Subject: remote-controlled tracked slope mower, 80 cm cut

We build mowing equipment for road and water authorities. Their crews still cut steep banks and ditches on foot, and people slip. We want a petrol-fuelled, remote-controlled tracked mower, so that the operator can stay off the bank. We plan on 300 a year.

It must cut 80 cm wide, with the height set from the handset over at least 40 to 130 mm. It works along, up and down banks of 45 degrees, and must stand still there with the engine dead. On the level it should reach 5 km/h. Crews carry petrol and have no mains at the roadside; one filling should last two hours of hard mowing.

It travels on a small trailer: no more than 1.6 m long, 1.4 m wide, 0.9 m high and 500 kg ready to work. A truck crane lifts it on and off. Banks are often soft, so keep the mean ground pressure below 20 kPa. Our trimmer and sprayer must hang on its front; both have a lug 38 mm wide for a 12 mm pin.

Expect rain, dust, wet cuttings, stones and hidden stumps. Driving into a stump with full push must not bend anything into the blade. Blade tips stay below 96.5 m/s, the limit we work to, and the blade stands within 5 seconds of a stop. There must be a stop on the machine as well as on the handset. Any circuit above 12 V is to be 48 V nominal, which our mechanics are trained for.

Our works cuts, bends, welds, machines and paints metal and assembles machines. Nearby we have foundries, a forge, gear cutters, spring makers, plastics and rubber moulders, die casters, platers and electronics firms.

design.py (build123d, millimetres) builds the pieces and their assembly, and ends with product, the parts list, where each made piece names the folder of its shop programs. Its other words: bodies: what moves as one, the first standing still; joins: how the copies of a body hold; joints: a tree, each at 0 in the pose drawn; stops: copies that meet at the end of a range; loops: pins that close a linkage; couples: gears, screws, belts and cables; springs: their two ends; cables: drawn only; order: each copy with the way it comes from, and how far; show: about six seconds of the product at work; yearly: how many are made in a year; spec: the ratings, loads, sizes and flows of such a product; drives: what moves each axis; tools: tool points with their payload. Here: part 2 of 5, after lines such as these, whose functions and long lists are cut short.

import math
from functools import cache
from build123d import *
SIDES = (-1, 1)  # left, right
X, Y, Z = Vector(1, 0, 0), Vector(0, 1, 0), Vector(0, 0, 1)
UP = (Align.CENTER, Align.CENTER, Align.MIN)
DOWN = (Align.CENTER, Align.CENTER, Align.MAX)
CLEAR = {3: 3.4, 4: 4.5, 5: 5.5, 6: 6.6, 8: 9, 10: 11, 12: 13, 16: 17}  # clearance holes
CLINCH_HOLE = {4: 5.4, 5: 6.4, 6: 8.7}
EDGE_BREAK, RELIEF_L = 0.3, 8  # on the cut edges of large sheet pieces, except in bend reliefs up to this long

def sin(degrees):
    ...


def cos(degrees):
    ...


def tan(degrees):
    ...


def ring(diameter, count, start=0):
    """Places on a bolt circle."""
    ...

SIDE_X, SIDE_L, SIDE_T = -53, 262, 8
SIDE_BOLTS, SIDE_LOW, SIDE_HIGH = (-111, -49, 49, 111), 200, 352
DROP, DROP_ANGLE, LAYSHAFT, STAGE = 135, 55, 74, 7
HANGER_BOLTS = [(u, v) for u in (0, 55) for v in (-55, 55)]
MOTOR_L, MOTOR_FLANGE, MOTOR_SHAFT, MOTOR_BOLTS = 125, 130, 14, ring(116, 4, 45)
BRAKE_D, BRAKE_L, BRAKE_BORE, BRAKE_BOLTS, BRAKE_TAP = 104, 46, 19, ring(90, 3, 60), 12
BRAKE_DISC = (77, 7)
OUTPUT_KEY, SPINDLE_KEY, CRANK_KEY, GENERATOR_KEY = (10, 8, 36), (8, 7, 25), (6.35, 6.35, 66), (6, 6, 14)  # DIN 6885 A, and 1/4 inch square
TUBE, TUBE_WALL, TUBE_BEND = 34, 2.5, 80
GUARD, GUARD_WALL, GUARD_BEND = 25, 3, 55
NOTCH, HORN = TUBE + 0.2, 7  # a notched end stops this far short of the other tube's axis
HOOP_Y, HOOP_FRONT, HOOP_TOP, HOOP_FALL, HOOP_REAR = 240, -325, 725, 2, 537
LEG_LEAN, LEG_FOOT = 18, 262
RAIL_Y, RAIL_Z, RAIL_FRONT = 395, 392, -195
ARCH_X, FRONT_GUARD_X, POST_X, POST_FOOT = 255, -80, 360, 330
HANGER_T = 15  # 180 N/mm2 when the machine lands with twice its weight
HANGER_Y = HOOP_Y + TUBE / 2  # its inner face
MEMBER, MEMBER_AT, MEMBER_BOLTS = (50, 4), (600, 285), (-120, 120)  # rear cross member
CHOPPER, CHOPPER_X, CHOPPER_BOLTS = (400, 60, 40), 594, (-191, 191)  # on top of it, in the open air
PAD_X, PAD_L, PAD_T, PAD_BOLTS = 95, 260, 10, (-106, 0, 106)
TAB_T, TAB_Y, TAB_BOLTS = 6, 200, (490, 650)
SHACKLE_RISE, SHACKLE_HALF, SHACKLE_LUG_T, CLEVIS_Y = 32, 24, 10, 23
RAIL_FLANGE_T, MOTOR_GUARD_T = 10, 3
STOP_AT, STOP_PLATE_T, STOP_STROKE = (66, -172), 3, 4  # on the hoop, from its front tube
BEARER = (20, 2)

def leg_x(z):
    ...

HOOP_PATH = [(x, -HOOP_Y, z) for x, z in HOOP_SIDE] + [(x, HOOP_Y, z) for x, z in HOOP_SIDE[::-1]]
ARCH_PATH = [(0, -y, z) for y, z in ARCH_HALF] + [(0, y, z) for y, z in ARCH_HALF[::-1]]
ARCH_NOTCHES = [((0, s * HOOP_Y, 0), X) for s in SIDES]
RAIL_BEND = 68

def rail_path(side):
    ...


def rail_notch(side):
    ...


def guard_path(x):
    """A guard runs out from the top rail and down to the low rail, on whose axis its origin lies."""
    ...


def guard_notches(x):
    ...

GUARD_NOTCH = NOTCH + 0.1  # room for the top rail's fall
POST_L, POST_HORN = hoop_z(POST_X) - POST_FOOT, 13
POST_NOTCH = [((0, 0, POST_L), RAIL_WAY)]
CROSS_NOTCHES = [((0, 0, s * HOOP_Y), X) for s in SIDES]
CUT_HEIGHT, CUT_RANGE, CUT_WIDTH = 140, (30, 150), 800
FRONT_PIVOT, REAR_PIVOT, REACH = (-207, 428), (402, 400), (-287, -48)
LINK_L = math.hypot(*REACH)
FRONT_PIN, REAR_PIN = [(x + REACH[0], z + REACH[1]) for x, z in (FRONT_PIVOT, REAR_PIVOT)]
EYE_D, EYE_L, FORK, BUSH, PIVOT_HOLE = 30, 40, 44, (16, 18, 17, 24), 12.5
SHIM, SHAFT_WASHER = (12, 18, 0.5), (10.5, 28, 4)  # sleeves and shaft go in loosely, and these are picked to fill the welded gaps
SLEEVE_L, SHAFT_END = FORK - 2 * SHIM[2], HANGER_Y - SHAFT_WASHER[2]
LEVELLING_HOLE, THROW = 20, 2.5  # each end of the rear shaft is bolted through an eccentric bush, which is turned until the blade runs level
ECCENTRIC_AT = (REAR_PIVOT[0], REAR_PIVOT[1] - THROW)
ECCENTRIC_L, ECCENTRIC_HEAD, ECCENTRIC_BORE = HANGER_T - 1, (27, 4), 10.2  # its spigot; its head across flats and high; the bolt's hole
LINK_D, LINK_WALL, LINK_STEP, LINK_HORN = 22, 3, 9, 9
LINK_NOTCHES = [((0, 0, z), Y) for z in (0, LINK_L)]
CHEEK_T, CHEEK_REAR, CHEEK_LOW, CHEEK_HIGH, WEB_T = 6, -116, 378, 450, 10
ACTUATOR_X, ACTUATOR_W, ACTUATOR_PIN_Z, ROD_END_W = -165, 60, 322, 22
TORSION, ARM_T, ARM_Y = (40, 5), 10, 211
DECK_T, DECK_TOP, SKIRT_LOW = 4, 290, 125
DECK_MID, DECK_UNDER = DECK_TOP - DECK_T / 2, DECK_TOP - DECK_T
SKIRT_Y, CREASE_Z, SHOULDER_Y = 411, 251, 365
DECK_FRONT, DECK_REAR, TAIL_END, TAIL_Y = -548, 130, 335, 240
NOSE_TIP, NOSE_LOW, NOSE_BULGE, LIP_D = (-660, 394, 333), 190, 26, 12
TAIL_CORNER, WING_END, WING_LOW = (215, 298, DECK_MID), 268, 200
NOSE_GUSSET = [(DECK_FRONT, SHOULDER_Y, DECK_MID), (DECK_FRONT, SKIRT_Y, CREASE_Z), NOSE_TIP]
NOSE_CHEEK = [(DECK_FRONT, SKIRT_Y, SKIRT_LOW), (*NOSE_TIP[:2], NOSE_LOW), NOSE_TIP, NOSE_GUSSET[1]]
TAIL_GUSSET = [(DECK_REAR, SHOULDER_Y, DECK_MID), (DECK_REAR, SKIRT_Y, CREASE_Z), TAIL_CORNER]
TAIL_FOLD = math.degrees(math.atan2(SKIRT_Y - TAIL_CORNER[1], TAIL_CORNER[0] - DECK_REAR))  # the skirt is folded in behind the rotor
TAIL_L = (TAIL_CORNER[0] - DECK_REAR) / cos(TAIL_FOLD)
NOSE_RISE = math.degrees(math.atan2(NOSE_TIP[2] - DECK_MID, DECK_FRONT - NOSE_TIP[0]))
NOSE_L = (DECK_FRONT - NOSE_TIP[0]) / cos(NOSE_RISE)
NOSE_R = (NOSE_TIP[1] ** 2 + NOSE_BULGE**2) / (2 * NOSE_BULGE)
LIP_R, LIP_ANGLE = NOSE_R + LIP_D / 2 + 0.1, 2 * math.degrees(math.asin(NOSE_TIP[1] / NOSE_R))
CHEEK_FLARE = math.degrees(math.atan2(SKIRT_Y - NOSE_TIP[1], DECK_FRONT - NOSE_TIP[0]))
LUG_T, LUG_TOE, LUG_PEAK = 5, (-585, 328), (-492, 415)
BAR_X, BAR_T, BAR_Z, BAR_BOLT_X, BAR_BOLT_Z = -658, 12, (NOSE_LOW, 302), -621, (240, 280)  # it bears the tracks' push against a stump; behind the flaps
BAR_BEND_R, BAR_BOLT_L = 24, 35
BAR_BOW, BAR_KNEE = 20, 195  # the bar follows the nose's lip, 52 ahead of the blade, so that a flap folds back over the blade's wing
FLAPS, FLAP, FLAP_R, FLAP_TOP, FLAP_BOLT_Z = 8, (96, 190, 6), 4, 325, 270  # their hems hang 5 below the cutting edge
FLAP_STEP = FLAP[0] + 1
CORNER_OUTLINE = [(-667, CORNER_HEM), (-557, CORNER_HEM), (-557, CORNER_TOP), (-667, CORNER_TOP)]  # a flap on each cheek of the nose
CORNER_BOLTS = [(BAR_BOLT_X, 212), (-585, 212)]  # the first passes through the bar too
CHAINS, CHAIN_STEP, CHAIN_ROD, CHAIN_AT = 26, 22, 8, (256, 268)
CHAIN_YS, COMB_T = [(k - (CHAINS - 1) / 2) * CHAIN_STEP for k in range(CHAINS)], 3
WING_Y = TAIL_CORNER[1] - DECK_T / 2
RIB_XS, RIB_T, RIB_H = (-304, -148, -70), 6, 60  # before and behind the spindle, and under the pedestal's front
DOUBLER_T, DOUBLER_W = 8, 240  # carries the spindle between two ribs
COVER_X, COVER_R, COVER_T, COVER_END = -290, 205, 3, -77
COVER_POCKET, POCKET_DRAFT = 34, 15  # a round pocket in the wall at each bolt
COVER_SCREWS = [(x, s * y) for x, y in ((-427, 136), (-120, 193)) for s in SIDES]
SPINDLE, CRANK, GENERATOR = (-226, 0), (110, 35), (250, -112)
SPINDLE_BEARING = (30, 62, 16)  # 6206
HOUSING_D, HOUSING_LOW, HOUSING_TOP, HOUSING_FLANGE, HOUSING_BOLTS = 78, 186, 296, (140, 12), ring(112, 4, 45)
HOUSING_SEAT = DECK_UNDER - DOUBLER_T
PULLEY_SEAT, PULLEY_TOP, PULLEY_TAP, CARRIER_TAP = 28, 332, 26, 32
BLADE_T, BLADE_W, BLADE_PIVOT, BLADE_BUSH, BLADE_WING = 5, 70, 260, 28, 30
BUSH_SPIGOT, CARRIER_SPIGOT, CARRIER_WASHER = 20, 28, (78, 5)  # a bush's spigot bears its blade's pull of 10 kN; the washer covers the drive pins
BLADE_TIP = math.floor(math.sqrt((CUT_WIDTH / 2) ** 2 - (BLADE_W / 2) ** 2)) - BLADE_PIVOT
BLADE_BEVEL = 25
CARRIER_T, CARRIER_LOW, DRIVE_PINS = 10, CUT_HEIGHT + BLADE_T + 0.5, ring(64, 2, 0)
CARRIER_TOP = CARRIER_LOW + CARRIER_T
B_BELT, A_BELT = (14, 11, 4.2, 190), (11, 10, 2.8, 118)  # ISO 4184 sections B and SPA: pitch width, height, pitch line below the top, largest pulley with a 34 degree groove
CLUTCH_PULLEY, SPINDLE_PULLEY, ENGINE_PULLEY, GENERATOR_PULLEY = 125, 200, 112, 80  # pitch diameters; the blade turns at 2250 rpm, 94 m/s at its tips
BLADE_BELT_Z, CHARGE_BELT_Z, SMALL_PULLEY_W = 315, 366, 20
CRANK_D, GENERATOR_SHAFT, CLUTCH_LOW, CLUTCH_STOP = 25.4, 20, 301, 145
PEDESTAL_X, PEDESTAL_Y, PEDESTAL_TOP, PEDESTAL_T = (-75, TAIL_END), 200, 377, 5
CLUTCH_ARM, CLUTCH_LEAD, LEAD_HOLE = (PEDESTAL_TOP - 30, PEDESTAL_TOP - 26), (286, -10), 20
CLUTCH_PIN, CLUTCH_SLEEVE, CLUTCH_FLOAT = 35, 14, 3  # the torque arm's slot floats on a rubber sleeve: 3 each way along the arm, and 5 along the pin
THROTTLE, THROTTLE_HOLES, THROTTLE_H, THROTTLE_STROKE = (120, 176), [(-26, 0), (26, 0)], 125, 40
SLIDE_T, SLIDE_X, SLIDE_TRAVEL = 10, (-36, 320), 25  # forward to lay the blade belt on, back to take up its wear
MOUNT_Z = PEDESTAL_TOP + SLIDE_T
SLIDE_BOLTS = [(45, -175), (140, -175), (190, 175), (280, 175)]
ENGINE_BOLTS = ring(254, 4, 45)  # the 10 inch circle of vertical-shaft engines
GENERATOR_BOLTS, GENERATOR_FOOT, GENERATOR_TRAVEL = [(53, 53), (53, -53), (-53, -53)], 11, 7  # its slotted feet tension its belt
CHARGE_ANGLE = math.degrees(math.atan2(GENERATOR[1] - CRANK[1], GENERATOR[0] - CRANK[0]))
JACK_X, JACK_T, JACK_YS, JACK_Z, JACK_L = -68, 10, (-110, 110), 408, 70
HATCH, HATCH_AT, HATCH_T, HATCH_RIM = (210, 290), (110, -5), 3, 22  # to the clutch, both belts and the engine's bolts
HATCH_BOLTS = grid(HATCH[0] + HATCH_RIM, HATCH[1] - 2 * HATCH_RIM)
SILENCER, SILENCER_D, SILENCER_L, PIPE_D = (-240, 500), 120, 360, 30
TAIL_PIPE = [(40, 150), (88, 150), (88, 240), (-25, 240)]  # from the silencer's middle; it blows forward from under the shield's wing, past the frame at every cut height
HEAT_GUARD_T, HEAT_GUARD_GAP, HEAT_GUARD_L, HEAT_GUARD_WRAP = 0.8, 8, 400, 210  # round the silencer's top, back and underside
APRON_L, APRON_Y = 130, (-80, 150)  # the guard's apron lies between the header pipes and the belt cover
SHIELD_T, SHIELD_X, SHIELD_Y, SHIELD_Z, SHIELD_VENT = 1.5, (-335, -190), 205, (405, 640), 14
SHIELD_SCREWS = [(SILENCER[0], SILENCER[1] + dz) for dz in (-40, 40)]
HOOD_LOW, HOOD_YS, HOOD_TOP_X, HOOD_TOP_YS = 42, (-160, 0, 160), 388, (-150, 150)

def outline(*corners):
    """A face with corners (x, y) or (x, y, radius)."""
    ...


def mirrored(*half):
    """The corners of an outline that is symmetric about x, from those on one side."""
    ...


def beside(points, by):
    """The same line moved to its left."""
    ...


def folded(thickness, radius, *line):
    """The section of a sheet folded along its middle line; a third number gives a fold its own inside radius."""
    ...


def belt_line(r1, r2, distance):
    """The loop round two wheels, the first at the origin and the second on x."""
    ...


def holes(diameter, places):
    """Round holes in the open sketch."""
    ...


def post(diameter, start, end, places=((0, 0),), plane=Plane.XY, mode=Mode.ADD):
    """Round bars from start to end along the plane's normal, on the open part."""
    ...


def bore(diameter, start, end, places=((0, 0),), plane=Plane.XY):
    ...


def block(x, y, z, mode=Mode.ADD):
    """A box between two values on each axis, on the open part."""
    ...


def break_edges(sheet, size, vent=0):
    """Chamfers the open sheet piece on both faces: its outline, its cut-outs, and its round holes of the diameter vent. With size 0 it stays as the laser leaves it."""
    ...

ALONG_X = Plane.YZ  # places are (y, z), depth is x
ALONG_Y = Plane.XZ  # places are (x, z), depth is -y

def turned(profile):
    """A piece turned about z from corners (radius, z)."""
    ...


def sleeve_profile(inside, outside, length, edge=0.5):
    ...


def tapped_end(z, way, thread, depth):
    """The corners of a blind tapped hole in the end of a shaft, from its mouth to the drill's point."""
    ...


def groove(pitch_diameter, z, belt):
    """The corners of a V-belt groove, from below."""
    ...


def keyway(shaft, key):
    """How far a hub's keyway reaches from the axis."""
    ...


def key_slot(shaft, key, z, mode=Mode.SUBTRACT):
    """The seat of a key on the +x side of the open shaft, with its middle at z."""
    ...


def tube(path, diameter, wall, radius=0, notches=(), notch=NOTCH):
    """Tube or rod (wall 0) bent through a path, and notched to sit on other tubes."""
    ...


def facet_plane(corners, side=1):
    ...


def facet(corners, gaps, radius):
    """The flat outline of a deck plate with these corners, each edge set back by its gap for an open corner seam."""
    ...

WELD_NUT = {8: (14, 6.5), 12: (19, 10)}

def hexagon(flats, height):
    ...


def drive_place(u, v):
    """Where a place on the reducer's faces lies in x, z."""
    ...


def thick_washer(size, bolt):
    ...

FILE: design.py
def make_brake_body():  # its release lever stays over when it is turned; drawn as one piece with it
    """Coil, springs and armature plate in a closed housing, whose rim on z = 0 seals on the motor."""
    with BuildPart() as body:
        post(BRAKE_D, -BRAKE_L, 0)
        chamfer(body.edges().group_by(Axis.Z)[0], 1)
        post(26, -BRAKE_L - 14, -BRAKE_L)
        block((0, 62), (-7, 7), (-BRAKE_L - 14, -BRAKE_L - 9))  # release lever
        bore(BRAKE_DISC[0] + 3, -BRAKE_DISC[1], 0)
        bore(35, -26, 0)
        bore(5.3, -BRAKE_L, 0, BRAKE_BOLTS)
    return body.part


def make_brake_disc():
    with BuildPart() as disc:
        post(BRAKE_DISC[0], -BRAKE_DISC[1], 0)
        post(34, -20, 0)
        bore(BRAKE_BORE, -20, 0)
        block((0, 12.3), (-3, 3), (-20, 0), Mode.SUBTRACT)
    return disc.part


# ---------------------------------------------------------------- cage
def make_hoop():
    return tube(HOOP_PATH, TUBE, TUBE_WALL, TUBE_BEND)


def make_arch():
    return tube(ARCH_PATH, GUARD, GUARD_WALL, GUARD_BEND, ARCH_NOTCHES)


def make_left_rail():
    return tube(rail_path(-1), TUBE, TUBE_WALL, RAIL_BEND, rail_notch(-1))


def make_right_rail():
    return tube(rail_path(1), TUBE, TUBE_WALL, RAIL_BEND, rail_notch(1))


def make_front_guard():
    return tube(guard_path(FRONT_GUARD_X), GUARD, GUARD_WALL, GUARD_BEND, guard_notches(FRONT_GUARD_X), GUARD_NOTCH)


def make_rear_guard():
    return tube(guard_path(POST_X), GUARD, GUARD_WALL, GUARD_BEND, guard_notches(POST_X), GUARD_NOTCH)


def make_post():
    return tube([(0, 0, 0), (0, 0, POST_L - POST_HORN)], TUBE, TUBE_WALL, 0, POST_NOTCH)


def make_cross_tube():
    return tube([(0, 0, s * (HOOP_Y - HORN)) for s in SIDES], TUBE, TUBE_WALL, 0, CROSS_NOTCHES)


def square_tube(size, wall, start, end):
    with BuildPart() as piece:
        with BuildSketch(Plane.XY.offset(start)):
            RectangleRounded(size, size, 2 * wall)
            RectangleRounded(size - 2 * wall, size - 2 * wall, wall, mode=Mode.SUBTRACT)
        extrude(amount=end - start)
    return piece.part


def make_cross_member():
    with BuildPart() as member:
        add(square_tube(*MEMBER, -HANGER_Y, HANGER_Y))
        bore(6, 0, MEMBER[0], [(0, y) for y in MEMBER_BOLTS], ALONG_X)
        bore(5, 0, MEMBER[0], [(CHOPPER_X - MEMBER_AT[0], y) for y in CHOPPER_BOLTS], ALONG_Y)
    return member.part


BEARER_L = POST_X - TUBE / 2 - CHEEK_REAR - WEB_T


def make_tank_bearer():  # under the tank
    return square_tube(*BEARER, 0, BEARER_L)


def make_hanger(edge_break=EDGE_BREAK):  # behind the side panel
    """Ties post, leg and cross member together, and carries the reducer and the rear arms' pivot."""
    x, z = REAR_PIVOT
    with BuildPart() as plate:
        with BuildSketch(ALONG_Y):
            add(outline((332, 192, 15), (447, 114, 20), (562, 226, 60), (leg_x(LEG_FOOT) + 12, LEG_FOOT - 6, 10), (leg_x(370) + 10, 370, 8), (x + 32, 370, 12),
                        (x + 32, z + 30, 28), (x - 30, z + 30, 28), (332, 366, 15)))
            holes(MOTOR_FLANGE + 4, [drive_place(DROP, 0)])
            holes(LEVELLING_HOLE, [ECCENTRIC_AT])
            holes(CLEAR[10], [drive_place(*p) for p in HANGER_BOLTS])
        extrude(amount=HANGER_T / 2, both=True)
        break_edges(plate, edge_break, LEVELLING_HOLE)
    return plate.part


def make_rail_flange():
    with BuildPart() as plate:
        with BuildSketch(ALONG_Y):
            add(outline((-SIDE_L / 2, SIDE_HIGH - 18, 5), (SIDE_L / 2, SIDE_HIGH - 18, 5), (SIDE_L / 2, RAIL_Z - TUBE / 2), (-SIDE_L / 2, RAIL_Z - TUBE / 2)))
            holes(10, [(x, SIDE_HIGH) for x in SIDE_BOLTS])
        extrude(amount=RAIL_FLANGE_T / 2, both=True)
    return plate.part


def make_rail_pad():
    with BuildPart() as pad:
        with BuildSketch():
            RectangleRounded(PAD_L, 28, 5)
            holes(8, [(x, 0) for x in PAD_BOLTS])
        extrude(amount=PAD_T)
    return pad.part


def make_pivot_cheek():
    x, z = FRONT_PIVOT
    with BuildPart() as cheek:
        with BuildSketch(ALONG_Y):
            add(outline((x - 22, CHEEK_LOW, 6), (CHEEK_REAR, CHEEK_LOW), (CHEEK_REAR, CHEEK_HIGH), (x - 22, CHEEK_HIGH, 20)))
            holes(PIVOT_HOLE, [FRONT_PIVOT, (ACTUATOR_X, z)])
        extrude(amount=CHEEK_T / 2, both=True)
    return cheek.part


def web(width):
    """Closes the back of a pivot bracket, from the low rail inward."""
    with BuildPart() as plate:
        with BuildSketch(ALONG_X):
            add(outline((0, CHEEK_LOW - 2, 2), (width, CHEEK_LOW - 2, 2), (width, CHEEK_HIGH + 3, 2), (0, CHEEK_HIGH + 3, 2)))
        extrude(amount=WEB_T / 2, both=True)
    return plate.part


def make_right_web():
    return web(FORK + 2 * CHEEK_T + 6)


def make_left_web():
    return web(RAIL_Y - TUBE / 2 - HOOP_Y + BEARER[0] / 2 + 5)


def make_shackle_lug():
    with BuildPart() as lug:
        with BuildSketch(ALONG_X):
            add(outline((-15, 13.5, 1), (15, 13.5, 1), (14, SHACKLE_RISE + 13, 12), (-14, SHACKLE_RISE + 13, 12)))
            holes(NOTCH, [(0, 0)])
            holes(CLEAR[10], [(0, SHACKLE_RISE)])
        extrude(amount=SHACKLE_LUG_T / 2, both=True)
    return lug.part


def make_shackle_bow():
    """The pin lies on x, and the bow points to +y."""
    with BuildPart() as bow:
        add(tube([(-19, 0, 0), (-19, 68, 0), (19, 68, 0), (19, 0, 0)], 9, 0, 18))
        for side in SIDES:
            post(21, side * 14, side * SHACKLE_HALF, plane=ALONG_X)
        bore(10, -SHACKLE_HALF, 0, plane=ALONG_X)
        bore(10.3, 0, SHACKLE_HALF, plane=ALONG_X)
    return bow.part


def make_shackle_pin():
    with BuildPart() as pin:
        post(10, -SHACKLE_HALF - 2, SHACKLE_HALF, plane=ALONG_X)
        post(15, SHACKLE_HALF, SHACKLE_HALF + 4, plane=ALONG_X)
        post(19, -2.5, 2.5, [(SHACKLE_HALF + 11, 0)])  # the flat eye by which it is turned
        bore(7, -2.5, 2.5, [(SHACKLE_HALF + 12, 0)])
    return pin.part


def make_clevis_cheek():
    """For the trimmer and the sprayer; the origin lies on the hoop's front tube."""
    with BuildPart() as cheek:
        with BuildSketch(ALONG_Y):
            add(outline((-4, 14), (-82, 8, 17), (-82, -28, 17), (-45, -30, 20), (-24, -52, 8), (-2, -52, 6), (-2, -14)))
            holes(NOTCH, [(0, 0)])
            holes(CLEAR[12], [(-63, -10)])
        extrude(amount=CHEEK_T / 2, both=True)
    return cheek.part


def make_stop_plate():
    """Lies under the hoop's left front corner."""
    with BuildPart() as plate:
        with BuildSketch():
            add(outline((-4, -HOOP_Y - 4, TUBE_BEND + 4), (125, -HOOP_Y - 4, 4), (125, -185, 15), (80, -130, 15), (-4, -130, 4)))
            holes(22.3, [STOP_AT])
        extrude(amount=-STOP_PLATE_T)
    return plate.part


def make_post_tab():
    with BuildPart() as tab:
        with BuildSketch(ALONG_X):
            add(outline((TAB_Y - 14, TAB_BOLTS[0] - 20, 5), (HOOP_Y - TUBE / 2, TAB_BOLTS[0] - 20), (HOOP_Y - TUBE / 2, TAB_BOLTS[1] + 20), (TAB_Y - 14, TAB_BOLTS[1] + 20, 5)))
            holes(6, [(TAB_Y, z) for z in TAB_BOLTS])
        extrude(amount=TAB_T / 2, both=True)
    return tab.part


def make_hood_tab():
    """Stands on the rear cross tube, x up the legs."""
    with BuildPart() as tab:
        with BuildSketch():
            add(outline(*mirrored((TUBE / 2, 185), (HOOD_LOW + 12, 185, 5))))
            holes(6, [(HOOD_LOW, y) for y in HOOD_YS])
        extrude(amount=TAB_T)
    return tab.part


def make_motor_guard():  # under the hood
    with BuildPart() as guard:
        with BuildSketch():
            RectangleRounded(76, 300, 6)
            holes(CLEAR[6], [(0, y) for y in MEMBER_BOLTS])
        extrude(amount=MOTOR_GUARD_T)
    return guard.part


# ---------------------------------------------------------------- deck lift
EYE_PROFILE = [(c[0], c[1] - EYE_L / 2, c[2]) for c in sleeve_profile(BUSH[1], EYE_D - 0.2, EYE_L)]
SLEEVE_PROFILE = sleeve_profile(12.2, BUSH[0] - 0.06, SLEEVE_L, 0.2)
TORSION_HALF = SHAFT_END - 17
SHAFT_TAP, JOURNAL = 22, 22
SHAFT_HALF = [(BUSH[0] / 2, SHAFT_END - JOURNAL - 1), (BUSH[0] / 2 - 0.04, SHAFT_END - JOURNAL), (BUSH[0] / 2 - 0.04, SHAFT_END, -0.5), *tapped_end(SHAFT_END, -1, 10, SHAFT_TAP)]
SHAFT_PROFILE = [(c[0], -c[1], *c[2:]) for c in SHAFT_HALF[::-1]] + SHAFT_HALF
ECCENTRIC_R, ECCENTRIC_RIM, ECCENTRIC_SINK = (LEVELLING_HOLE - 0.06) / 2, 15, 11.2  # the countersink clears the fillet under the bolt's head
ECCENTRIC_PROFILE = [(0, -ECCENTRIC_L), (ECCENTRIC_R, -ECCENTRIC_L, -0.8), (ECCENTRIC_R, 0), (ECCENTRIC_RIM, 0, -0.5), (ECCENTRIC_RIM, ECCENTRIC_HEAD[1], -0.5), (0, ECCENTRIC_HEAD[1])]


def make_link_eye():
    return turned(EYE_PROFILE)


def make_pivot_sleeve():  # inside the eye
    return turned(SLEEVE_PROFILE)


def make_pivot_shim():
    return turned(sleeve_profile(*SHIM, edge=0))


def make_shaft_washer():
    return turned(sleeve_profile(*SHAFT_WASHER, edge=0))


def make_eccentric_bush():  # in the hanger
    """The head's underside lies on the origin, and the bolt's hole toward +x."""
    with BuildPart() as bush:
        add(turned(ECCENTRIC_PROFILE))
        with BuildSketch():
            RegularPolygon(ECCENTRIC_HEAD[0] / 2, 6, major_radius=False)
        extrude(amount=ECCENTRIC_L, both=True, mode=Mode.INTERSECT)
        with Locations((THROW, 0, ECCENTRIC_HEAD[1])):
            CounterSinkHole(ECCENTRIC_BORE / 2, ECCENTRIC_SINK / 2, counter_sink_angle=90)
    return bush.part


def make_link_rod():
    return tube([(0, 0, LINK_HORN), (0, 0, LINK_L - LINK_HORN)], LINK_D, LINK_WALL, 0, LINK_NOTCHES, EYE_D)


def make_torsion_tube():  # behind the engine
    return tube([(0, 0, s * TORSION_HALF) for s in SIDES], *TORSION)


def make_pivot_shaft():  # inside the torsion tube
    return turned(SHAFT_PROFILE)


def make_rear_arm():  # beside the pedestal
    with BuildPart() as arm:
        with BuildSketch():
            add(Face(belt_line(30, 24, LINK_L)))
            holes(TORSION[0] + 0.4, [(0, 0)])
            holes(EYE_D + 0.2, [(LINK_L, 0)])
        extrude(amount=ARM_T / 2, both=True)
    return arm.part


ROD_DROP = FRONT_PIVOT[1] - ACTUATOR_PIN_Z


def make_actuator_body():
    """Screw tube with the motor in line above it; the trunnions lie on y."""
    with BuildPart() as body:
        add(turned([(12.6, -30), (24, -30, -2), (24, -16), (28, -16), (28, 165), (31, 168), (31, 182), (29.5, 184), (29.5, 238), (31, 240), (31, 262, 4), (0, 262), (0, 172), (12.6, 172)]))
        block((-18, 18), (-ACTUATOR_W / 2, ACTUATOR_W / 2), (-16, 16))
        bore(25.2, -30, 172)
        for side in SIDES:
            bore(10, side * 16, side * ACTUATOR_W / 2, plane=ALONG_Y)
    return body.part


def make_actuator_rod():  # inside its tube
    with BuildPart() as rod:
        post(25, 22 - ROD_DROP, 158)
        post(26, -ROD_END_W / 2, ROD_END_W / 2, [(0, -ROD_DROP)], ALONG_Y)
        block((-9, 9), (-8, 8), (-ROD_DROP, 23 - ROD_DROP))
        bore(12.1, -ROD_END_W, ROD_END_W, [(0, -ROD_DROP)], ALONG_Y)
    return rod.part


# ---------------------------------------------------------------- deck
def make_deck_shell(edge_break=EDGE_BREAK):
    half = [(SKIRT_Y, SKIRT_LOW), (SKIRT_Y, CREASE_Z), (SHOULDER_Y, DECK_MID)]
    with BuildPart() as deck:
        with BuildSketch(ALONG_X.offset(DECK_FRONT)):
            add(folded(DECK_T, 5, *half, *[(-y, z) for y, z in half[::-1]]))
        extrude(amount=DECK_REAR - DECK_FRONT)
        lead, relief = (5 + DECK_T / 2) * tan(TAIL_FOLD / 2), CREASE_Z - 8
        for side in SIDES:
            corner, way = Vector(DECK_REAR, side * SKIRT_Y), Vector(cos(TAIL_FOLD), -side * sin(TAIL_FOLD))
            with Locations(corner + Z * (relief + DECK_T)):
                Box(2 * lead, 3 * DECK_T, DECK_TOP, align=DOWN, mode=Mode.SUBTRACT)
            with BuildSketch(Plane.XY.offset(SKIRT_LOW)):
                add(folded(DECK_T, 5, *[tuple(p)[:2] for p in (corner - X * 10, corner, corner + way * 10)]))
            extrude(amount=relief - SKIRT_LOW)
            with BuildSketch(Plane(origin=corner, x_dir=way, z_dir=way.cross(Z))):
                end = TAIL_L - 2.5
                add(outline((lead, SKIRT_LOW), (15, SKIRT_LOW), (end, SKIRT_LOW + 25, 3), (end, DECK_MID - 2.5, 3), (lead, CREASE_Z - 1)))
            extrude(amount=DECK_T / 2, both=True)
        with BuildSketch(Plane.XY.offset(DECK_UNDER)):
            x, y, _ = TAIL_CORNER
            add(outline(*mirrored((DECK_REAR, SHOULDER_Y - 3), (DECK_REAR + 3.8, SHOULDER_Y - 3), (x, y), (WING_END, y, 4), (WING_END, TAIL_Y, 8), (TAIL_END + 5, TAIL_Y - 25, 10))))
        extrude(amount=DECK_T)
        with BuildSketch(Plane.XY.offset(DECK_UNDER)):
            with Locations(SPINDLE):
                Circle(HOUSING_D / 2 + 0.2)
                with Locations(*HOUSING_BOLTS):
                    Circle(CLEAR[10] / 2)
            with Locations(HATCH_AT):
                RectangleRounded(*HATCH, 15)
                with Locations(*HATCH_BOLTS):
                    Circle(CLINCH_HOLE[6] / 2)
            with Locations(*COVER_SCREWS):
                Circle(CLINCH_HOLE[6] / 2)
        extrude(amount=DECK_T, mode=Mode.SUBTRACT)
        break_edges(deck, edge_break)
    return deck.part


def make_deck_rib(edge_break=EDGE_BREAK):  # under the deck
    y = SKIRT_Y - DECK_T / 2 - 0.5
    half = [(y, DECK_UNDER - RIB_H, 2), (y, CREASE_Z - 1.2, 8), (SHOULDER_Y - 1.5, DECK_UNDER, 8)]
    with BuildPart() as rib:
        with BuildSketch(ALONG_X):
            add(outline(*half, *[(-y, z, r) for y, z, r in half[::-1]]))
        extrude(amount=RIB_T / 2, both=True)
        break_edges(rib, edge_break)
    return rib.part


def make_spindle_doubler():  # under the deck
    with BuildPart() as plate:
        with BuildSketch():
            RectangleRounded(RIB_XS[1] - RIB_XS[0] - RIB_T - 0.4, DOUBLER_W, 6)
            holes(HOUSING_D + 0.4, [(0, 0)])
            holes(CLEAR[10], HOUSING_BOLTS)
        extrude(amount=DOUBLER_T)
    return plate.part


def make_nose_plate(edge_break=EDGE_BREAK):
    """x runs up the slope, from the deck's front edge."""
    tip = NOSE_TIP[1] - 2.2
    edge = NOSE_L + NOSE_BULGE - NOSE_R + math.sqrt(NOSE_R**2 - tip**2)
    with BuildPart() as nose:
        with BuildSketch():
            with BuildLine():
                Polyline((edge, tip), (0.9, SHOULDER_Y - 0.6), (0.9, 0.6 - SHOULDER_Y), (edge, -tip))
                ThreePointArc((edge, -tip), (NOSE_L + NOSE_BULGE, 0), (edge, tip))
            make_face()
        extrude(amount=DECK_T / 2, both=True)
        break_edges(nose, edge_break)
    return nose.part


def make_nose_lip():
    """A rod rolled about the origin."""
    with BuildPart() as lip:
        with BuildSketch(Plane.XZ.rotated((0, 0, -LIP_ANGLE / 2))):
            with Locations((LIP_R, 0)):
                Circle(LIP_D / 2)
        revolve(axis=Axis.Z, revolution_arc=LIP_ANGLE)
    return lip.part


def deck_facet(corners, gaps, bolts=(), thickness=DECK_T):
    with BuildPart() as plate:
        with BuildSketch():
            add(facet(corners, gaps, 1.5))
            if bolts:
                holes(CLEAR[8], [tuple(facet_plane(corners).to_local_coords(p))[:2] for p in bolts])
        extrude(amount=thickness / 2, both=True)
    return plate.part


def on_cheek(x, z, out=0, side=1):
    """A place on a nose cheek, this far outside the middle of its sheet."""
    return Vector(x - out * sin(CHEEK_FLARE), side * (NOSE_TIP[1] + (x - NOSE_TIP[0]) * tan(CHEEK_FLARE) + out * cos(CHEEK_FLARE)), z)


def cheek_out(side):
    return Vector(-sin(CHEEK_FLARE), side * cos(CHEEK_FLARE), 0)


def make_nose_gusset():
    return deck_facet(NOSE_GUSSET, (0.85, 1.2, 0.5))


def make_nose_cheek():
    return deck_facet(NOSE_CHEEK, (0, 0, 1.2, 0.35), [on_cheek(BAR_BOLT_X, z) for z in BAR_BOLT_Z] + [on_cheek(*p) for p in CORNER_BOLTS])


def make_tail_gusset():
    return deck_facet(TAIL_GUSSET, (0.9, 0.85, 1.45))


def make_tail_wing():  # behind the track
    with BuildPart() as wing:
        with BuildSketch(ALONG_Y):
            add(outline((TAIL_CORNER[0] + 1, WING_LOW, 3), (WING_END, WING_LOW, 8), (WING_END, DECK_UNDER), (TAIL_CORNER[0] + 1, DECK_UNDER)))
            holes(CLEAR[8], [CHAIN_AT])
        extrude(amount=DECK_T / 2, both=True)
    return wing.part


def make_deck_lug():
    toe = DECK_MID + DECK_T / 2 / cos(NOSE_RISE) + (DECK_FRONT - LUG_TOE[0]) * tan(NOSE_RISE) + 0.1
    with BuildPart() as lug:
        with BuildSketch(ALONG_Y):
            add(outline((LUG_TOE[0], toe), (DECK_FRONT + 0.7, DECK_TOP), (-445, DECK_TOP), (-466, 385, 20), (*LUG_PEAK, 20), (*LUG_TOE, 4)))
            holes(PIVOT_HOLE, [FRONT_PIN])
            holes(10, [(FRONT_PIN[0] - 33, FRONT_PIN[1] - 20)])
        extrude(amount=LUG_T / 2, both=True)
    return lug.part


def make_lug_cap():
    with BuildPart() as cap:
        with BuildSketch():
            add(outline(*mirrored((4, FORK / 2 - 0.1), (98, FORK / 2 - 0.1))))
            holes(10, [(68, 0)])
        extrude(amount=-LUG_T)
    return cap.part


def pin_lug(high):
    """Stands on the deck, with its eye at the origin."""
    with BuildPart() as lug:
        with BuildSketch(ALONG_Y):
            add(outline((-32, -high), (32, -high), (15, 18, 15), (-15, 18, 15)))
            holes(PIVOT_HOLE, [(0, 0)])
        extrude(amount=CHEEK_T / 2, both=True)
    return lug.part


def make_actuator_lug():  # under the actuator
    return pin_lug(ACTUATOR_PIN_Z - DECK_TOP)


def make_arm_lug():  # with the pedestal's wall, the fork for a rear arm
    return pin_lug(REAR_PIN[1] - DECK_TOP)


BAR_INSIDE = -(DECK_T + BAR_T) / 2
BAR_HALF = [Vector(BAR_X - BAR_BOW + BAR_T / 2, BAR_KNEE), on_cheek(BAR_X + BAR_T / 2 + BAR_INSIDE * sin(CHEEK_FLARE), 0, BAR_INSIDE), on_cheek(BAR_BOLT_X + 20, 0, BAR_INSIDE)]  # the middle of its sheet
BAR_SWEEP = math.degrees(math.atan2(BAR_HALF[1].X - BAR_HALF[0].X, BAR_HALF[1].Y - BAR_KNEE))


def flap_plane(k):
    """The bar's front face at the bolt of flap k, from the left; the outer two on each side are swept back."""
    y = (k - (FLAPS - 1) / 2) * FLAP_STEP
    side, past = math.copysign(1, y), max(abs(y) - 2 * FLAP_STEP, 0)
    sweep = BAR_SWEEP if past else 0
    out = Vector(-cos(sweep), side * sin(sweep), 0)
    middle = Vector(BAR_HALF[0].X + past * sin(sweep), side * (BAR_KNEE + past * cos(sweep)) if past else y, FLAP_BOLT_Z)
    return Plane(origin=middle + out * BAR_T / 2, x_dir=Z.cross(out), z_dir=out)


def make_flap_bar(edge_break=EDGE_BREAK):
    with BuildPart() as bar:
        with BuildSketch(Plane.XY.offset(BAR_Z[0])):
            add(folded(BAR_T, BAR_BEND_R, *mirrored(*[(p.X, p.Y) for p in BAR_HALF[::-1]])))
        extrude(amount=BAR_Z[1] - BAR_Z[0])
        chamfer(bar.edges().group_by(Axis.Z)[-1].sort_by(Axis.X)[-2:], 21)  # under the nose's gussets
        for k in range(FLAPS):
            bore(CLEAR[8], -BAR_T - 1, 1, plane=flap_plane(k))
        for side in SIDES:
            for z in (*BAR_BOLT_Z, CORNER_BOLTS[0][1]):
                bore(CLEAR[8], -BAR_T - DECK_T, 0, plane=Plane(origin=on_cheek(BAR_BOLT_X, z, 0, side), z_dir=cheek_out(side)))
        break_edges(bar, edge_break)
    return bar.part


def make_flap():
    width, height, thickness = FLAP
    with BuildPart() as flap:
        with BuildSketch():
            with Locations((0, FLAP_TOP - FLAP_BOLT_Z - height / 2)):
                RectangleRounded(width, height, FLAP_R)
            holes(CLEAR[8], [(0, 0)])
        extrude(amount=thickness)
    return flap.part


CORNER_FLAP = [on_cheek(*p, (DECK_T + FLAP[2]) / 2) for p in CORNER_OUTLINE]  # the middle of its sheet


def make_corner_flap():
    return deck_facet(CORNER_FLAP, (0, 0, 0, 0), [on_cheek(*p) for p in CORNER_BOLTS], FLAP[2])


CHAIN_ROD_L, CHAIN_THREAD = 2 * (TAIL_CORNER[1] + 12), 18
CHAIN_ROD_PROFILE = [(0, -CHAIN_ROD_L / 2), *[(CHAIN_ROD / 2, s * CHAIN_ROD_L / 2, -0.8) for s in SIDES], (0, CHAIN_ROD_L / 2)]

def make_chain_rod():  # under the deck
    return turned(CHAIN_ROD_PROFILE)


def make_chain_comb(edge_break=EDGE_BREAK):  # under the deck
    """Stands behind the rod, and keeps the chains apart on a side slope."""
    y, low = WING_Y - DECK_T / 2 - 0.5, CHAIN_AT[1] - 10
    with BuildPart() as comb:
        with BuildSketch(ALONG_X):
            add(outline((-y, low, 2), (y, low, 2), (y, DECK_UNDER), (-y, DECK_UNDER)))
            with Locations(*[(y, low) for y in CHAIN_YS]):
                SlotOverall(44, 5.5, rotation=90, mode=Mode.SUBTRACT)
        extrude(amount=COMB_T)
        break_edges(comb, edge_break)
    return comb.part


def make_chain():  # the links are loose in each other; drawn as one solid
    """Five links of DIN 763 chain, 4 x 26, hanging from a rod on y."""
    wire, inside, length = 4, 9, 26
    with BuildPart() as link:
        with BuildSketch(ALONG_Y):
            SlotOverall(length + 2 * wire, inside + 2 * wire, rotation=90)
            SlotOverall(length, inside, rotation=90, mode=Mode.SUBTRACT)
        extrude(amount=wire / 2, both=True)
        chamfer(link.edges().filter_by(Axis.Y, reverse=True), 1.1)
    with BuildPart() as chain:
        for k in range(5):
            with Locations(Pos(0, 0, CHAIN_ROD / 2 - length / 2 - k * (length + 0.3)) * Rot(0, 0, 90 * k)):
                add(link.part)
    return chain.part


def make_pedestal():  # under the engine
    y, z = PEDESTAL_Y - PEDESTAL_T / 2, PEDESTAL_TOP - PEDESTAL_T / 2
    with BuildPart() as pedestal:
        with BuildSketch(ALONG_X.offset(PEDESTAL_X[0])):
            add(folded(PEDESTAL_T, 6, (-y, DECK_TOP), (-y, z), (y, z), (y, DECK_TOP)))
        extrude(amount=PEDESTAL_X[1] - PEDESTAL_X[0])
        with BuildSketch(Plane.XY.offset(PEDESTAL_TOP)):
            add(outline((-20, -100, 25), (130, -100, 25), (180, -164, 25), (TAIL_END - 10, -164, 30), (TAIL_END - 10, 150, 25), (-20, 150, 25)))
            with Locations(*SLIDE_BOLTS):
                Circle(CLEAR[8] / 2)
        extrude(amount=-PEDESTAL_T, mode=Mode.SUBTRACT)
        bore(CLEAR[12], -PEDESTAL_Y, PEDESTAL_Y, [REAR_PIN], ALONG_Y)
    return pedestal.part


def make_weld_nut(d):
    with BuildPart() as nut:
        add(hexagon(*WELD_NUT[d]))
        bore(d, 0, WELD_NUT[d][1])
    return nut.part


def make_jack_lug():  # under the silencer
    high = JACK_Z - PEDESTAL_TOP
    with BuildPart() as lug:
        with BuildSketch(ALONG_X):
            add(outline((-20, -high), (20, -high), (13, 13, 8), (-13, 13, 8)))
            holes(8, [(0, 0)])
        extrude(amount=JACK_T / 2, both=True)
    return lug.part


def pedestal_end(*notch):
    y, z = PEDESTAL_Y - PEDESTAL_T, PEDESTAL_TOP - PEDESTAL_T
    with BuildPart() as plate:
        with BuildSketch(ALONG_X):
            add(outline((-y + 0.5, DECK_TOP, -3), *notch, (y - 0.5, DECK_TOP, -3), (y - 0.5, z - 0.5, -8), (-y + 0.5, z - 0.5, -8)))
        extrude(amount=-HATCH_T)
    return plate.part


def make_belt_guard():  # closes the pedestal behind the pulleys
    return pedestal_end()


def make_belt_gate():  # closes the pedestal round the belt cover's mouth
    half, top = 125, BLADE_BELT_Z + 22
    return pedestal_end((-half, DECK_TOP), (-half, top, 10), (half, top, 10), (half, DECK_TOP))


def make_engine_slide():  # under the engine
    x, z = SLIDE_X[0] + SLIDE_T / 2, PEDESTAL_TOP + SLIDE_T / 2
    with BuildPart() as slide:
        with BuildSketch(ALONG_Y):
            add(folded(SLIDE_T, 16, (x, JACK_Z + 22), (x, z), (SLIDE_X[1], z)))
        extrude(amount=PEDESTAL_Y - 12, both=True)
        with BuildSketch(Plane.XY.offset(PEDESTAL_TOP)):
            with Locations(*SLIDE_BOLTS):
                SlotOverall(CLEAR[8] + 2 * SLIDE_TRAVEL, CLEAR[8])
            with Locations(CRANK):
                Circle(40)
                with Locations(*ENGINE_BOLTS):
                    Circle(CLEAR[10] / 2)
                with Locations((CLUTCH_STOP, 0)):
                    Circle(4)
            with Locations(GENERATOR):
                SlotOverall(50 + 2 * GENERATOR_TRAVEL, 50, rotation=CHARGE_ANGLE)
                with Locations(*GENERATOR_BOLTS):
                    Circle(4)
            with Locations(THROTTLE), Locations(*THROTTLE_HOLES):
                Circle(2)
            with Locations(CLUTCH_LEAD):
                Circle(LEAD_HOLE / 2)
        extrude(amount=SLIDE_T, mode=Mode.SUBTRACT)
    return slide.part


def make_hatch():  # under the clutch
    with BuildPart() as hatch:
        with BuildSketch():
            RectangleRounded(*[side + 2 * HATCH_RIM for side in HATCH], HATCH_RIM)
            holes(CLEAR[6], HATCH_BOLTS)
        extrude(amount=HATCH_T)
    return hatch.part


COVER_LINE = [(COVER_R, 0), (181, 0, 4), (168, 32, 8), (154, 35, 6), (122, 73, 18), (76, 76, 6), (68, 81, 6), (0, 81)]  # its underside, from the rim to the crown


COVER_POCKETS = [(x - COVER_X, y) for x, y in COVER_SCREWS]


def cover_shape(line, end, skin=0):
    """The solid under a line, or under the sheet that lies on it: round in front, and straight from its centre to the open end."""
    section = outline((COVER_R, -20), *line, (0, -20))
    floor, high = COVER_POCKET / 2 + (COVER_T - skin) * tan(45 - POCKET_DRAFT / 2), 60
    with BuildPart() as shape:
        with BuildSketch(ALONG_X):
            add(section)
        revolve(axis=Axis.Z, revolution_arc=180)
        with BuildSketch(ALONG_X):
            add(section)
            mirror(about=Plane.YZ)
        extrude(amount=end)
        with Locations(*COVER_POCKETS):
            add(turned([(0, skin), (floor, skin, 7 - skin), (floor + high * tan(POCKET_DRAFT), skin + high), (0, skin + high)]), mode=Mode.SUBTRACT)
    return shape.part


def make_belt_cover():
    under, over = COVER_LINE, beside(COVER_LINE, -COVER_T)
    for k in range(1, len(under) - 1):
        a, b, c = (Vector(p[:2]) for p in under[k - 1:k + 2])
        over[k] += (under[k][2] + math.copysign(COVER_T, (b - a).cross(c - b).Z),)
    with BuildPart() as cover:
        add(cover_shape(over, COVER_END - COVER_X, COVER_T))
        add(cover_shape(under, COVER_END - COVER_X), mode=Mode.SUBTRACT)
        bore(CLEAR[6], 0, 10, COVER_POCKETS)
    return cover.part


def make_shield(edge_break=EDGE_BREAK):
    y, (front, rear) = SHIELD_Y - SHIELD_T / 2, SHIELD_X
    shelf = SHIELD_Z[1] - 40
    with BuildPart() as shield:
        with BuildSketch(Plane.XY.offset(SHIELD_Z[0])):
            add(folded(SHIELD_T, 2, *mirrored((rear, y), (front + 40, y), (front, y - 40))))
        extrude(amount=SHIELD_Z[1] - SHIELD_Z[0])
        block((front + 46, rear), (y - 5, y + 5), (shelf - 6, SHIELD_Z[1]), Mode.SUBTRACT)
        with BuildSketch(ALONG_X.offset(front + 50)):  # the right wing folds out over the tail pipe
            add(folded(SHIELD_T, 2, (y, shelf - 10), (y, shelf), (y + 95, shelf)))
        extrude(amount=rear - front - 50)
        with BuildSketch(ALONG_Y):  # the floor keeps the silencer's heat off the belt cover
            add(folded(SHIELD_T, 2, (front, SHIELD_Z[0] + 10), (front, SHIELD_Z[0] - 5), (rear, SHIELD_Z[0] - 5)))
        extrude(amount=y - 46, both=True)
        with BuildSketch(Plane.XY.offset(shelf)):
            add(outline((front + 49, y + 60), (front + 85, y + 96), (front + 49, y + 96)))
        extrude(amount=2, both=True, mode=Mode.SUBTRACT)
        bore(SHIELD_VENT, front - 2, front + 2, [(34 * (j + i % 2 / 2), 440 + 28 * i) for i in range(7) for j in range(-4, 5 - i % 2)], ALONG_X)
        bore(CLEAR[6], -SHIELD_Y, SHIELD_Y, SHIELD_SCREWS, ALONG_Y)
        break_edges(shield, edge_break, SHIELD_VENT)
    return shield.part


# ---------------------------------------------------------------- blade drive; z is the height above the floor
SEAT_R, SEAT_W = (SPINDLE_BEARING[1] - 0.02) / 2, SPINDLE_BEARING[2]  # N7
HOUSING_PROFILE = [(SEAT_R, HOUSING_LOW, -0.8), (HOUSING_D / 2, HOUSING_LOW, -1.5), (HOUSING_D / 2, HOUSING_SEAT - HOUSING_FLANGE[1], 3), (HOUSING_FLANGE[0] / 2, HOUSING_SEAT - HOUSING_FLANGE[1], -1),
                   (HOUSING_FLANGE[0] / 2, HOUSING_SEAT, -0.5), (HOUSING_D / 2, HOUSING_SEAT), (HOUSING_D / 2, HOUSING_TOP, -1), (SEAT_R, HOUSING_TOP, -0.8), (SEAT_R, HOUSING_TOP - SEAT_W),
                   (SEAT_R - 3.5, HOUSING_TOP - SEAT_W), (SEAT_R - 3.5, HOUSING_LOW + SEAT_W), (SEAT_R, HOUSING_LOW + SEAT_W)]
SPINDLE_FLANGE, SPINDLE_END, SPINDLE_KEY_Z = (88, 12), PULLEY_TOP - 2, HOUSING_TOP + 17
SPINDLE_PROFILE = [*tapped_end(CARRIER_LOW + 1, 1, 16, CARRIER_TAP)[::-1], (CARRIER_SPIGOT / 2, CARRIER_LOW + 1, -1), (CARRIER_SPIGOT / 2, CARRIER_TOP), (SPINDLE_FLANGE[0] / 2, CARRIER_TOP, -0.5),
                   (SPINDLE_FLANGE[0] / 2, CARRIER_TOP + SPINDLE_FLANGE[1], -1), (19.5, CARRIER_TOP + SPINDLE_FLANGE[1], 3), (19.5, HOUSING_LOW), (SPINDLE_BEARING[0] / 2, HOUSING_LOW),
                   (SPINDLE_BEARING[0] / 2, HOUSING_TOP - 1, -0.5), (PULLEY_SEAT / 2 - 0.02, HOUSING_TOP - 1), (PULLEY_SEAT / 2 - 0.02, SPINDLE_END, -1), *tapped_end(SPINDLE_END, -1, 12, PULLEY_TAP)]
SPINDLE_SPACER_PROFILE = sleeve_profile(30.5, 38, HOUSING_TOP - HOUSING_LOW - 2 * SEAT_W)
RIM_R = SPINDLE_PULLEY / 2 + B_BELT[2]
SPINDLE_PULLEY_PROFILE = [(PULLEY_SEAT / 2, HOUSING_TOP, -0.8), (19.5, HOUSING_TOP), (19.5, HOUSING_TOP + 2), (28, BLADE_BELT_Z - 12), (RIM_R, BLADE_BELT_Z - 12, -0.8), *groove(SPINDLE_PULLEY, BLADE_BELT_Z, B_BELT),
                          (RIM_R, BLADE_BELT_Z + 12, -0.8), (28, BLADE_BELT_Z + 12, 2), (28, PULLEY_TOP, -1), (PULLEY_SEAT / 2, PULLEY_TOP, -0.8)]
BUSH_SHOULDER, BUSH_END = CARRIER_LOW - CUT_HEIGHT, CARRIER_TOP - CUT_HEIGHT - 1
BLADE_BUSH_PROFILE = [(6.1, -4, -0.3), (20, -4, -1), (20, -0.5), (BLADE_BUSH / 2, -0.5), (BLADE_BUSH / 2, BUSH_SHOULDER, -0.3), (BUSH_SPIGOT / 2, BUSH_SHOULDER),
                      (BUSH_SPIGOT / 2, BUSH_END, -0.8), (6.1, BUSH_END, -0.3)]
SMALL_PULLEY_Z = (CHARGE_BELT_Z - SMALL_PULLEY_W / 2, CHARGE_BELT_Z + SMALL_PULLEY_W / 2)


def small_pulley_profile(pitch_diameter, shaft):
    r, (low, high) = pitch_diameter / 2 + A_BELT[2], SMALL_PULLEY_Z
    return [(shaft / 2, low, -0.5), (r, low, -0.8), *groove(pitch_diameter, CHARGE_BELT_Z, A_BELT), (r, high, -0.8), (shaft / 2, high, -0.5)]


ENGINE_PULLEY_PROFILE, GENERATOR_PULLEY_PROFILE = small_pulley_profile(ENGINE_PULLEY, CRANK_D + 0.03), small_pulley_profile(GENERATOR_PULLEY, GENERATOR_SHAFT)


def keyed(profile, shaft, key):
    with BuildPart() as pulley:
        add(turned(profile))
        block((0, keyway(shaft, key)), (-key[0] / 2, key[0] / 2), (0, MOUNT_Z), Mode.SUBTRACT)
    return pulley.part


def make_spindle_pulley():
    return keyed(SPINDLE_PULLEY_PROFILE, PULLEY_SEAT, SPINDLE_KEY)


def make_engine_pulley():
    return keyed(ENGINE_PULLEY_PROFILE, CRANK_D, CRANK_KEY)


def make_generator_pulley():
    return keyed(GENERATOR_PULLEY_PROFILE, GENERATOR_SHAFT, GENERATOR_KEY)


def make_spindle_housing():  # under the deck
    with BuildPart() as housing:
        add(turned(HOUSING_PROFILE))
        bore(10, HOUSING_SEAT - HOUSING_FLANGE[1], HOUSING_SEAT, HOUSING_BOLTS)
    return housing.part


def make_spindle():  # under the belt cover
    with BuildPart() as spindle:
        add(turned(SPINDLE_PROFILE))
        key_slot(PULLEY_SEAT, SPINDLE_KEY, SPINDLE_KEY_Z)
        bore(10, CARRIER_TOP, CARRIER_TOP + SPINDLE_FLANGE[1], DRIVE_PINS)
    return spindle.part


def make_spindle_spacer():
    return turned(SPINDLE_SPACER_PROFILE)


def make_blade_bush():
    return turned(BLADE_BUSH_PROFILE)


def make_carrier(edge_break=EDGE_BREAK):  # under the deck
    half = [(-BLADE_PIVOT - 32, 30, 28), (0, 62, 200), (BLADE_PIVOT + 32, 30, 28)]
    with BuildPart() as carrier:
        with BuildSketch():
            add(outline(*mirrored(*half)))
            holes(CARRIER_SPIGOT + 0.3, [(0, 0)])
            holes(10.3, DRIVE_PINS)
            holes(BUSH_SPIGOT + 0.3, [(s * BLADE_PIVOT, 0) for s in SIDES])
        extrude(amount=CARRIER_T)
        break_edges(carrier, edge_break)
    return carrier.part


def make_carrier_washer():
    return thick_washer(CARRIER_WASHER, 16)


def make_blade_blank():
    """Swings about the origin; the edge leads on -y, and a wing rises behind it."""
    half, heel = BLADE_W / 2, 18
    with BuildPart() as blade:
        with BuildSketch():
            add(outline((-32, -half, 30), (BLADE_TIP, -half), (BLADE_TIP, -4), (62, -4, 5), (48, half - 3, 12), (-32, half - 3, 30)))
            holes(BLADE_BUSH + 1.2, [(0, 0)])  # it swings loosely, so that dirt does not bind it
        extrude(amount=BLADE_T)
        with BuildSketch(ALONG_X.offset(72)):
            add(folded(BLADE_T, 15, (-10, BLADE_T / 2), (heel - 10, BLADE_T / 2), (heel - 10 + 28 * cos(BLADE_WING), BLADE_T / 2 + 28 * sin(BLADE_WING))))
        extrude(amount=BLADE_TIP - 72)
    return blade.part


def make_blade():  # under the deck
    half = BLADE_W / 2
    with BuildPart() as blade:
        add(make_blade_blank())
        with BuildSketch(ALONG_X):
            add(outline((-half, 0), (-half + BLADE_T / tan(BLADE_BEVEL), BLADE_T), (-half, BLADE_T)))
        extrude(amount=BLADE_TIP, both=True, mode=Mode.SUBTRACT)
    return blade.part


# ---------------------------------------------------------------- engine, clutch and generator; z = 0 is the mounting face
CRANK_SHOULDER, CRANK_END = SMALL_PULLEY_Z[1] - MOUNT_Z, -80  # crankshaft 1 inch x 80, with a 7/16-20 UNF end thread
CRANK_KEY_Z = CRANK_SHOULDER - 2 - CRANK_KEY[2] / 2
CYLINDERS = ((135, 140), (225, 118))  # bearing from +x, height
SHROUD_LOW, SHROUD_TOP, FAN_R = 208, 324, 115
GUARD_EARS = ring(2 * FAN_R + 12, 3, 0)
DIPSTICK, STARTER, SOLENOID, FUEL_PUMP = (55, -168), (122, 72), (112, 118), (-110, -203, 232)


def make_engine_block():
    with BuildPart() as engine:
        add(turned([(0, 0), (112, 0), (124, 12), (124, 62), (128, 62), (128, 72), (118, 72), (118, SHROUD_LOW), (0, SHROUD_LOW)]))
        post(25, 0, 40, ENGINE_BOLTS)
        for bearing, high in CYLINDERS:
            way = Vector(cos(bearing), sin(bearing), 0)
            barrel = Plane(origin=(0, 0, high), x_dir=Z, z_dir=way)
            post(88, 90, 228, plane=barrel)
            with BuildSketch(*[barrel.offset(r) for r in range(132, 222, 11)]):
                RectangleRounded(122, 122, 20)
            extrude(amount=4)
            with BuildSketch(barrel.offset(224)):
                RectangleRounded(108, 102, 16)
            extrude(amount=34, taper=12)
        post(66, 76, 196, [STARTER])  # starter, with its solenoid
        post(36, 110, 190, [SOLENOID])
        post(70, 100, 172, [(-20, 42)], ALONG_Y)  # oil filter
        add(tube([(DIPSTICK[0], -70, 100), (*DIPSTICK, 100), (*DIPSTICK, 226)], 22, 0, 30))
        block((-215, -100), (-30, 30), (170, SHROUD_LOW))  # carburettor and control plate: one cable sets the governor, and past full speed closes the choke
        bore(35.2, 0, SHROUD_LOW)
        bore(10, 0, 20, ENGINE_BOLTS)
    return engine.part


def make_crankshaft():  # inside the engine
    """With the flywheel and its fan."""
    with BuildPart() as crank:
        post(CRANK_D, CRANK_END, CRANK_SHOULDER)
        post(35, CRANK_SHOULDER, SHROUD_LOW + 1)
        post(200, SHROUD_LOW + 0.3, SHROUD_LOW + 45)
        with Locations((0, 0, SHROUD_LOW + 45)):
            with PolarLocations(72, 12):
                Box(52, 3, 55, align=UP)
        key_slot(CRANK_D, CRANK_KEY, CRANK_KEY_Z)
        bore(11.11, CRANK_END, CRANK_END + 35)
    return crank.part


def make_engine_shroud():
    def plan(z, front, lobe, waist, rear):
        return outline(*mirrored((front, 60, 12), (front + 40, lobe, 25), (-90, lobe + 14, 60), (75, waist, 90), (rear, 48, 70))).moved(Pos(0, 0, z))

    with BuildPart() as shroud:
        loft([plan(SHROUD_LOW, -205, 168, 128, 136), plan(262, -205, 168, 128, 136), plan(286, -200, 112, 122, 134), plan(SHROUD_TOP, -192, 92, 116, 128)], ruled=True)
        post(2 * FAN_R, SHROUD_TOP - 10, SHROUD_TOP + 4)
        with BuildSketch(Plane.XY.offset(250)):  # air cleaner
            add(outline(*mirrored((-262, 70, 18), (-140, 98, 14))))
        extrude(amount=76)
        with BuildSketch(Plane.XY.offset(326)):  # its lid
            add(outline(*mirrored((-256, 62, 14), (-160, 84, 10))))
        extrude(amount=14, taper=20)
        with BuildSketch(Plane.XY.offset(304)):  # the lip at the air cleaner's seam
            add(outline(*mirrored((-265, 72.5, 21), (-137, 102, 17))))
        extrude(amount=5)
        for side in SIDES:  # its two latches
            with Locations(Pos(-172, side * 96, 312) * Rot(0, 0, side * 13)):
                Box(34, 12, 28)
                with Locations((0, side * 7, -4)):
                    Box(24, 6, 8)
        with BuildPart() as snout:
            with BuildSketch(ALONG_Y):
                add(outline((-235, 232), (-352, 232, 22), (-352, 300, 34), (-235, 325)))
            extrude(amount=46, both=True)
            fillet(snout.edges().filter_by(Axis.Y, reverse=True).filter_by(lambda edge: edge.center().X < -236), 16)
        post(2 * FAN_R + 16, SHROUD_TOP - 16, SHROUD_TOP - 4)  # the step round the fan's inlet
        post(22, SHROUD_TOP - 14, SHROUD_TOP + 4, GUARD_EARS)
        post(46, 160, 10 - FUEL_PUMP[1], [FUEL_PUMP[::2]], ALONG_Y)
        bore(208, SHROUD_LOW, SHROUD_TOP + 4)
    return shroud.part


def make_fan_guard():
    def high(r):
        return 34 - 20 * (r / FAN_R) ** 2

    with BuildPart() as guard:
        add(turned([(FAN_R - 11, 0), (FAN_R, 0), (FAN_R, 14, 4), (FAN_R - 11, 17)]))
        for r in range(16, FAN_R - 14, 10):
            add(turned([(r - 2, high(r) - 5), (r + 2, high(r) - 5), (r + 2, high(r) - 1), (r - 2, high(r) - 1)]))
        spoke = [(r, high(r)) for r in (0, 35, 70, FAN_R - 8)]
        for start, line in ((0, spoke), (45, spoke[1:])):  # four spokes meet in the middle, and four short ones lie between them
            with BuildSketch(*[ALONG_Y.rotated((0, 0, start + 90 * k)) for k in range(4)]):
                add(outline(*line, *[(r, z - 7) for r, z in line[::-1]]))
            extrude(amount=2, both=True)
        post(16, 26, 35)
        post(20, 0, 4, GUARD_EARS)  # ears, with the heads of their screws
        post(9, 4, 8, GUARD_EARS)
    return guard.part


def make_dipstick():
    return turned([(0, 0), (15, 0), (15, 8), (22, 10), (22, 22, 4), (0, 22)])


SILENCER_AT = Vector(SILENCER[0] - CRANK[0], -CRANK[1], SILENCER[1] - MOUNT_Z)
TAIL_PATH = [SILENCER_AT + Vector(p) for p in TAIL_PIPE]


def header_path(bearing, high):
    """From a cylinder's exhaust port to the silencer's axis."""
    way = Vector(cos(bearing), sin(bearing), 0)
    out = Vector(-abs(way.Y), math.copysign(way.X, -way.Y), 0)
    port = way * 198 + out * 61 + Z * high
    return [port, port + out * 45, Vector(SILENCER_AT.X, (port + out * 45).Y, SILENCER_AT.Z)]


def make_silencer():
    """With its two header pipes, tail pipe and the brackets for the shield."""
    x, y, z = SILENCER_AT
    ends = SHIELD_Y - SHIELD_T
    with BuildPart() as silencer:
        post(SILENCER_D, -y - SILENCER_L / 2, -y + SILENCER_L / 2, [(x, z)], ALONG_Y)
        fillet(silencer.edges().filter_by(GeomType.CIRCLE), 10)
        for side in SIDES:
            block((x - 12, x + 12), (y + side * (SILENCER_L / 2 - 4), y + side * ends), (z - 50, z + 50))
        for cylinder in CYLINDERS:
            add(tube(header_path(*cylinder), PIPE_D, 0, 35))
        add(tube(TAIL_PATH, PIPE_D, 2, PIPE_D))
        for side in SIDES:
            bore(6, -y - side * ends, -y - side * (ends - 14), [(sx - CRANK[0], sz - MOUNT_Z) for sx, sz in SHIELD_SCREWS], ALONG_Y)
    return silencer.part


def make_silencer_guard():  # behind the shield
    """Bright sheet, welded to the silencer on six feet. It keeps the silencer's radiant heat off the tank, the belt cover and the air cleaner."""
    x, y, z = SILENCER_AT
    r, section = SILENCER_D / 2 + HEAT_GUARD_GAP, Plane(origin=SILENCER_AT, x_dir=X, z_dir=-Y)
    with BuildPart() as guard:
        with BuildSketch(Plane.XY.offset(z)), Locations((x + r + HEAT_GUARD_T / 2, y)):
            Rectangle(HEAT_GUARD_T, HEAT_GUARD_L)
        revolve(axis=Axis(SILENCER_AT, Y), revolution_arc=90)
        with BuildSketch(Plane.XY.offset(z)), Locations((x + r + HEAT_GUARD_T / 2, y)):
            Rectangle(HEAT_GUARD_T, HEAT_GUARD_L)
        revolve(axis=Axis(SILENCER_AT, -Y), revolution_arc=HEAT_GUARD_WRAP - 90)
        block((x, x + APRON_L), [y + side for side in APRON_Y], (z - r - 1.5 * HEAT_GUARD_T, z - r - HEAT_GUARD_T / 2))
        with BuildSketch(*[section.offset(side * (SILENCER_L / 2 - 30)) for side in SIDES]), PolarLocations(r - HEAT_GUARD_GAP / 2 + HEAT_GUARD_T / 4, 3, -60, 240):
            Rectangle(HEAT_GUARD_GAP + HEAT_GUARD_T / 2, 3)
        extrude(amount=8, both=True)
        for inner, outer in [TAIL_PATH[:2], *[header_path(*cylinder)[:0:-1] for cylinder in CYLINDERS]]:
            bore(PIPE_D + 14, 0, 2 * r, plane=Plane(origin=inner, z_dir=outer - inner))
    return guard.part


def make_clutch_rotor():  # without current the pulley runs free of the hub and is braked; drawn engaged, as one piece
    """Hub, armature and pulley; z is the height above the floor."""
    r = CLUTCH_PULLEY / 2 + B_BELT[2]
    return keyed([(CRANK_D / 2 + 0.015, CLUTCH_LOW), (22, CLUTCH_LOW), (22, 303), (r, 303), *groove(CLUTCH_PULLEY, BLADE_BELT_Z, B_BELT), (r, 326), (73, 326), (73, 334),
                  (22, 334), (22, 353.2), (26, 353.2), (26, SMALL_PULLEY_Z[0]), (CRANK_D / 2 + 0.015, SMALL_PULLEY_Z[0])], CRANK_D, CRANK_KEY)


def make_clutch_field():  # inside the pedestal
    with BuildPart() as field:
        post(150, 334.3, 353)
        block((60, CLUTCH_STOP + 18), (-15, 15), CLUTCH_ARM)  # torque arm
        bore(44.1, 330, 356)
        with BuildSketch(Plane.XY.offset(CLUTCH_ARM[0])), Locations((CLUTCH_STOP, 0)):
            SlotOverall(CLUTCH_SLEEVE + 2 * CLUTCH_FLOAT, CLUTCH_SLEEVE)
        extrude(amount=CLUTCH_ARM[1] - CLUTCH_ARM[0], mode=Mode.SUBTRACT)
    return field.part


def make_clutch_buffer():
    return turned(sleeve_profile(10, CLUTCH_SLEEVE, CLUTCH_PIN, edge=0))
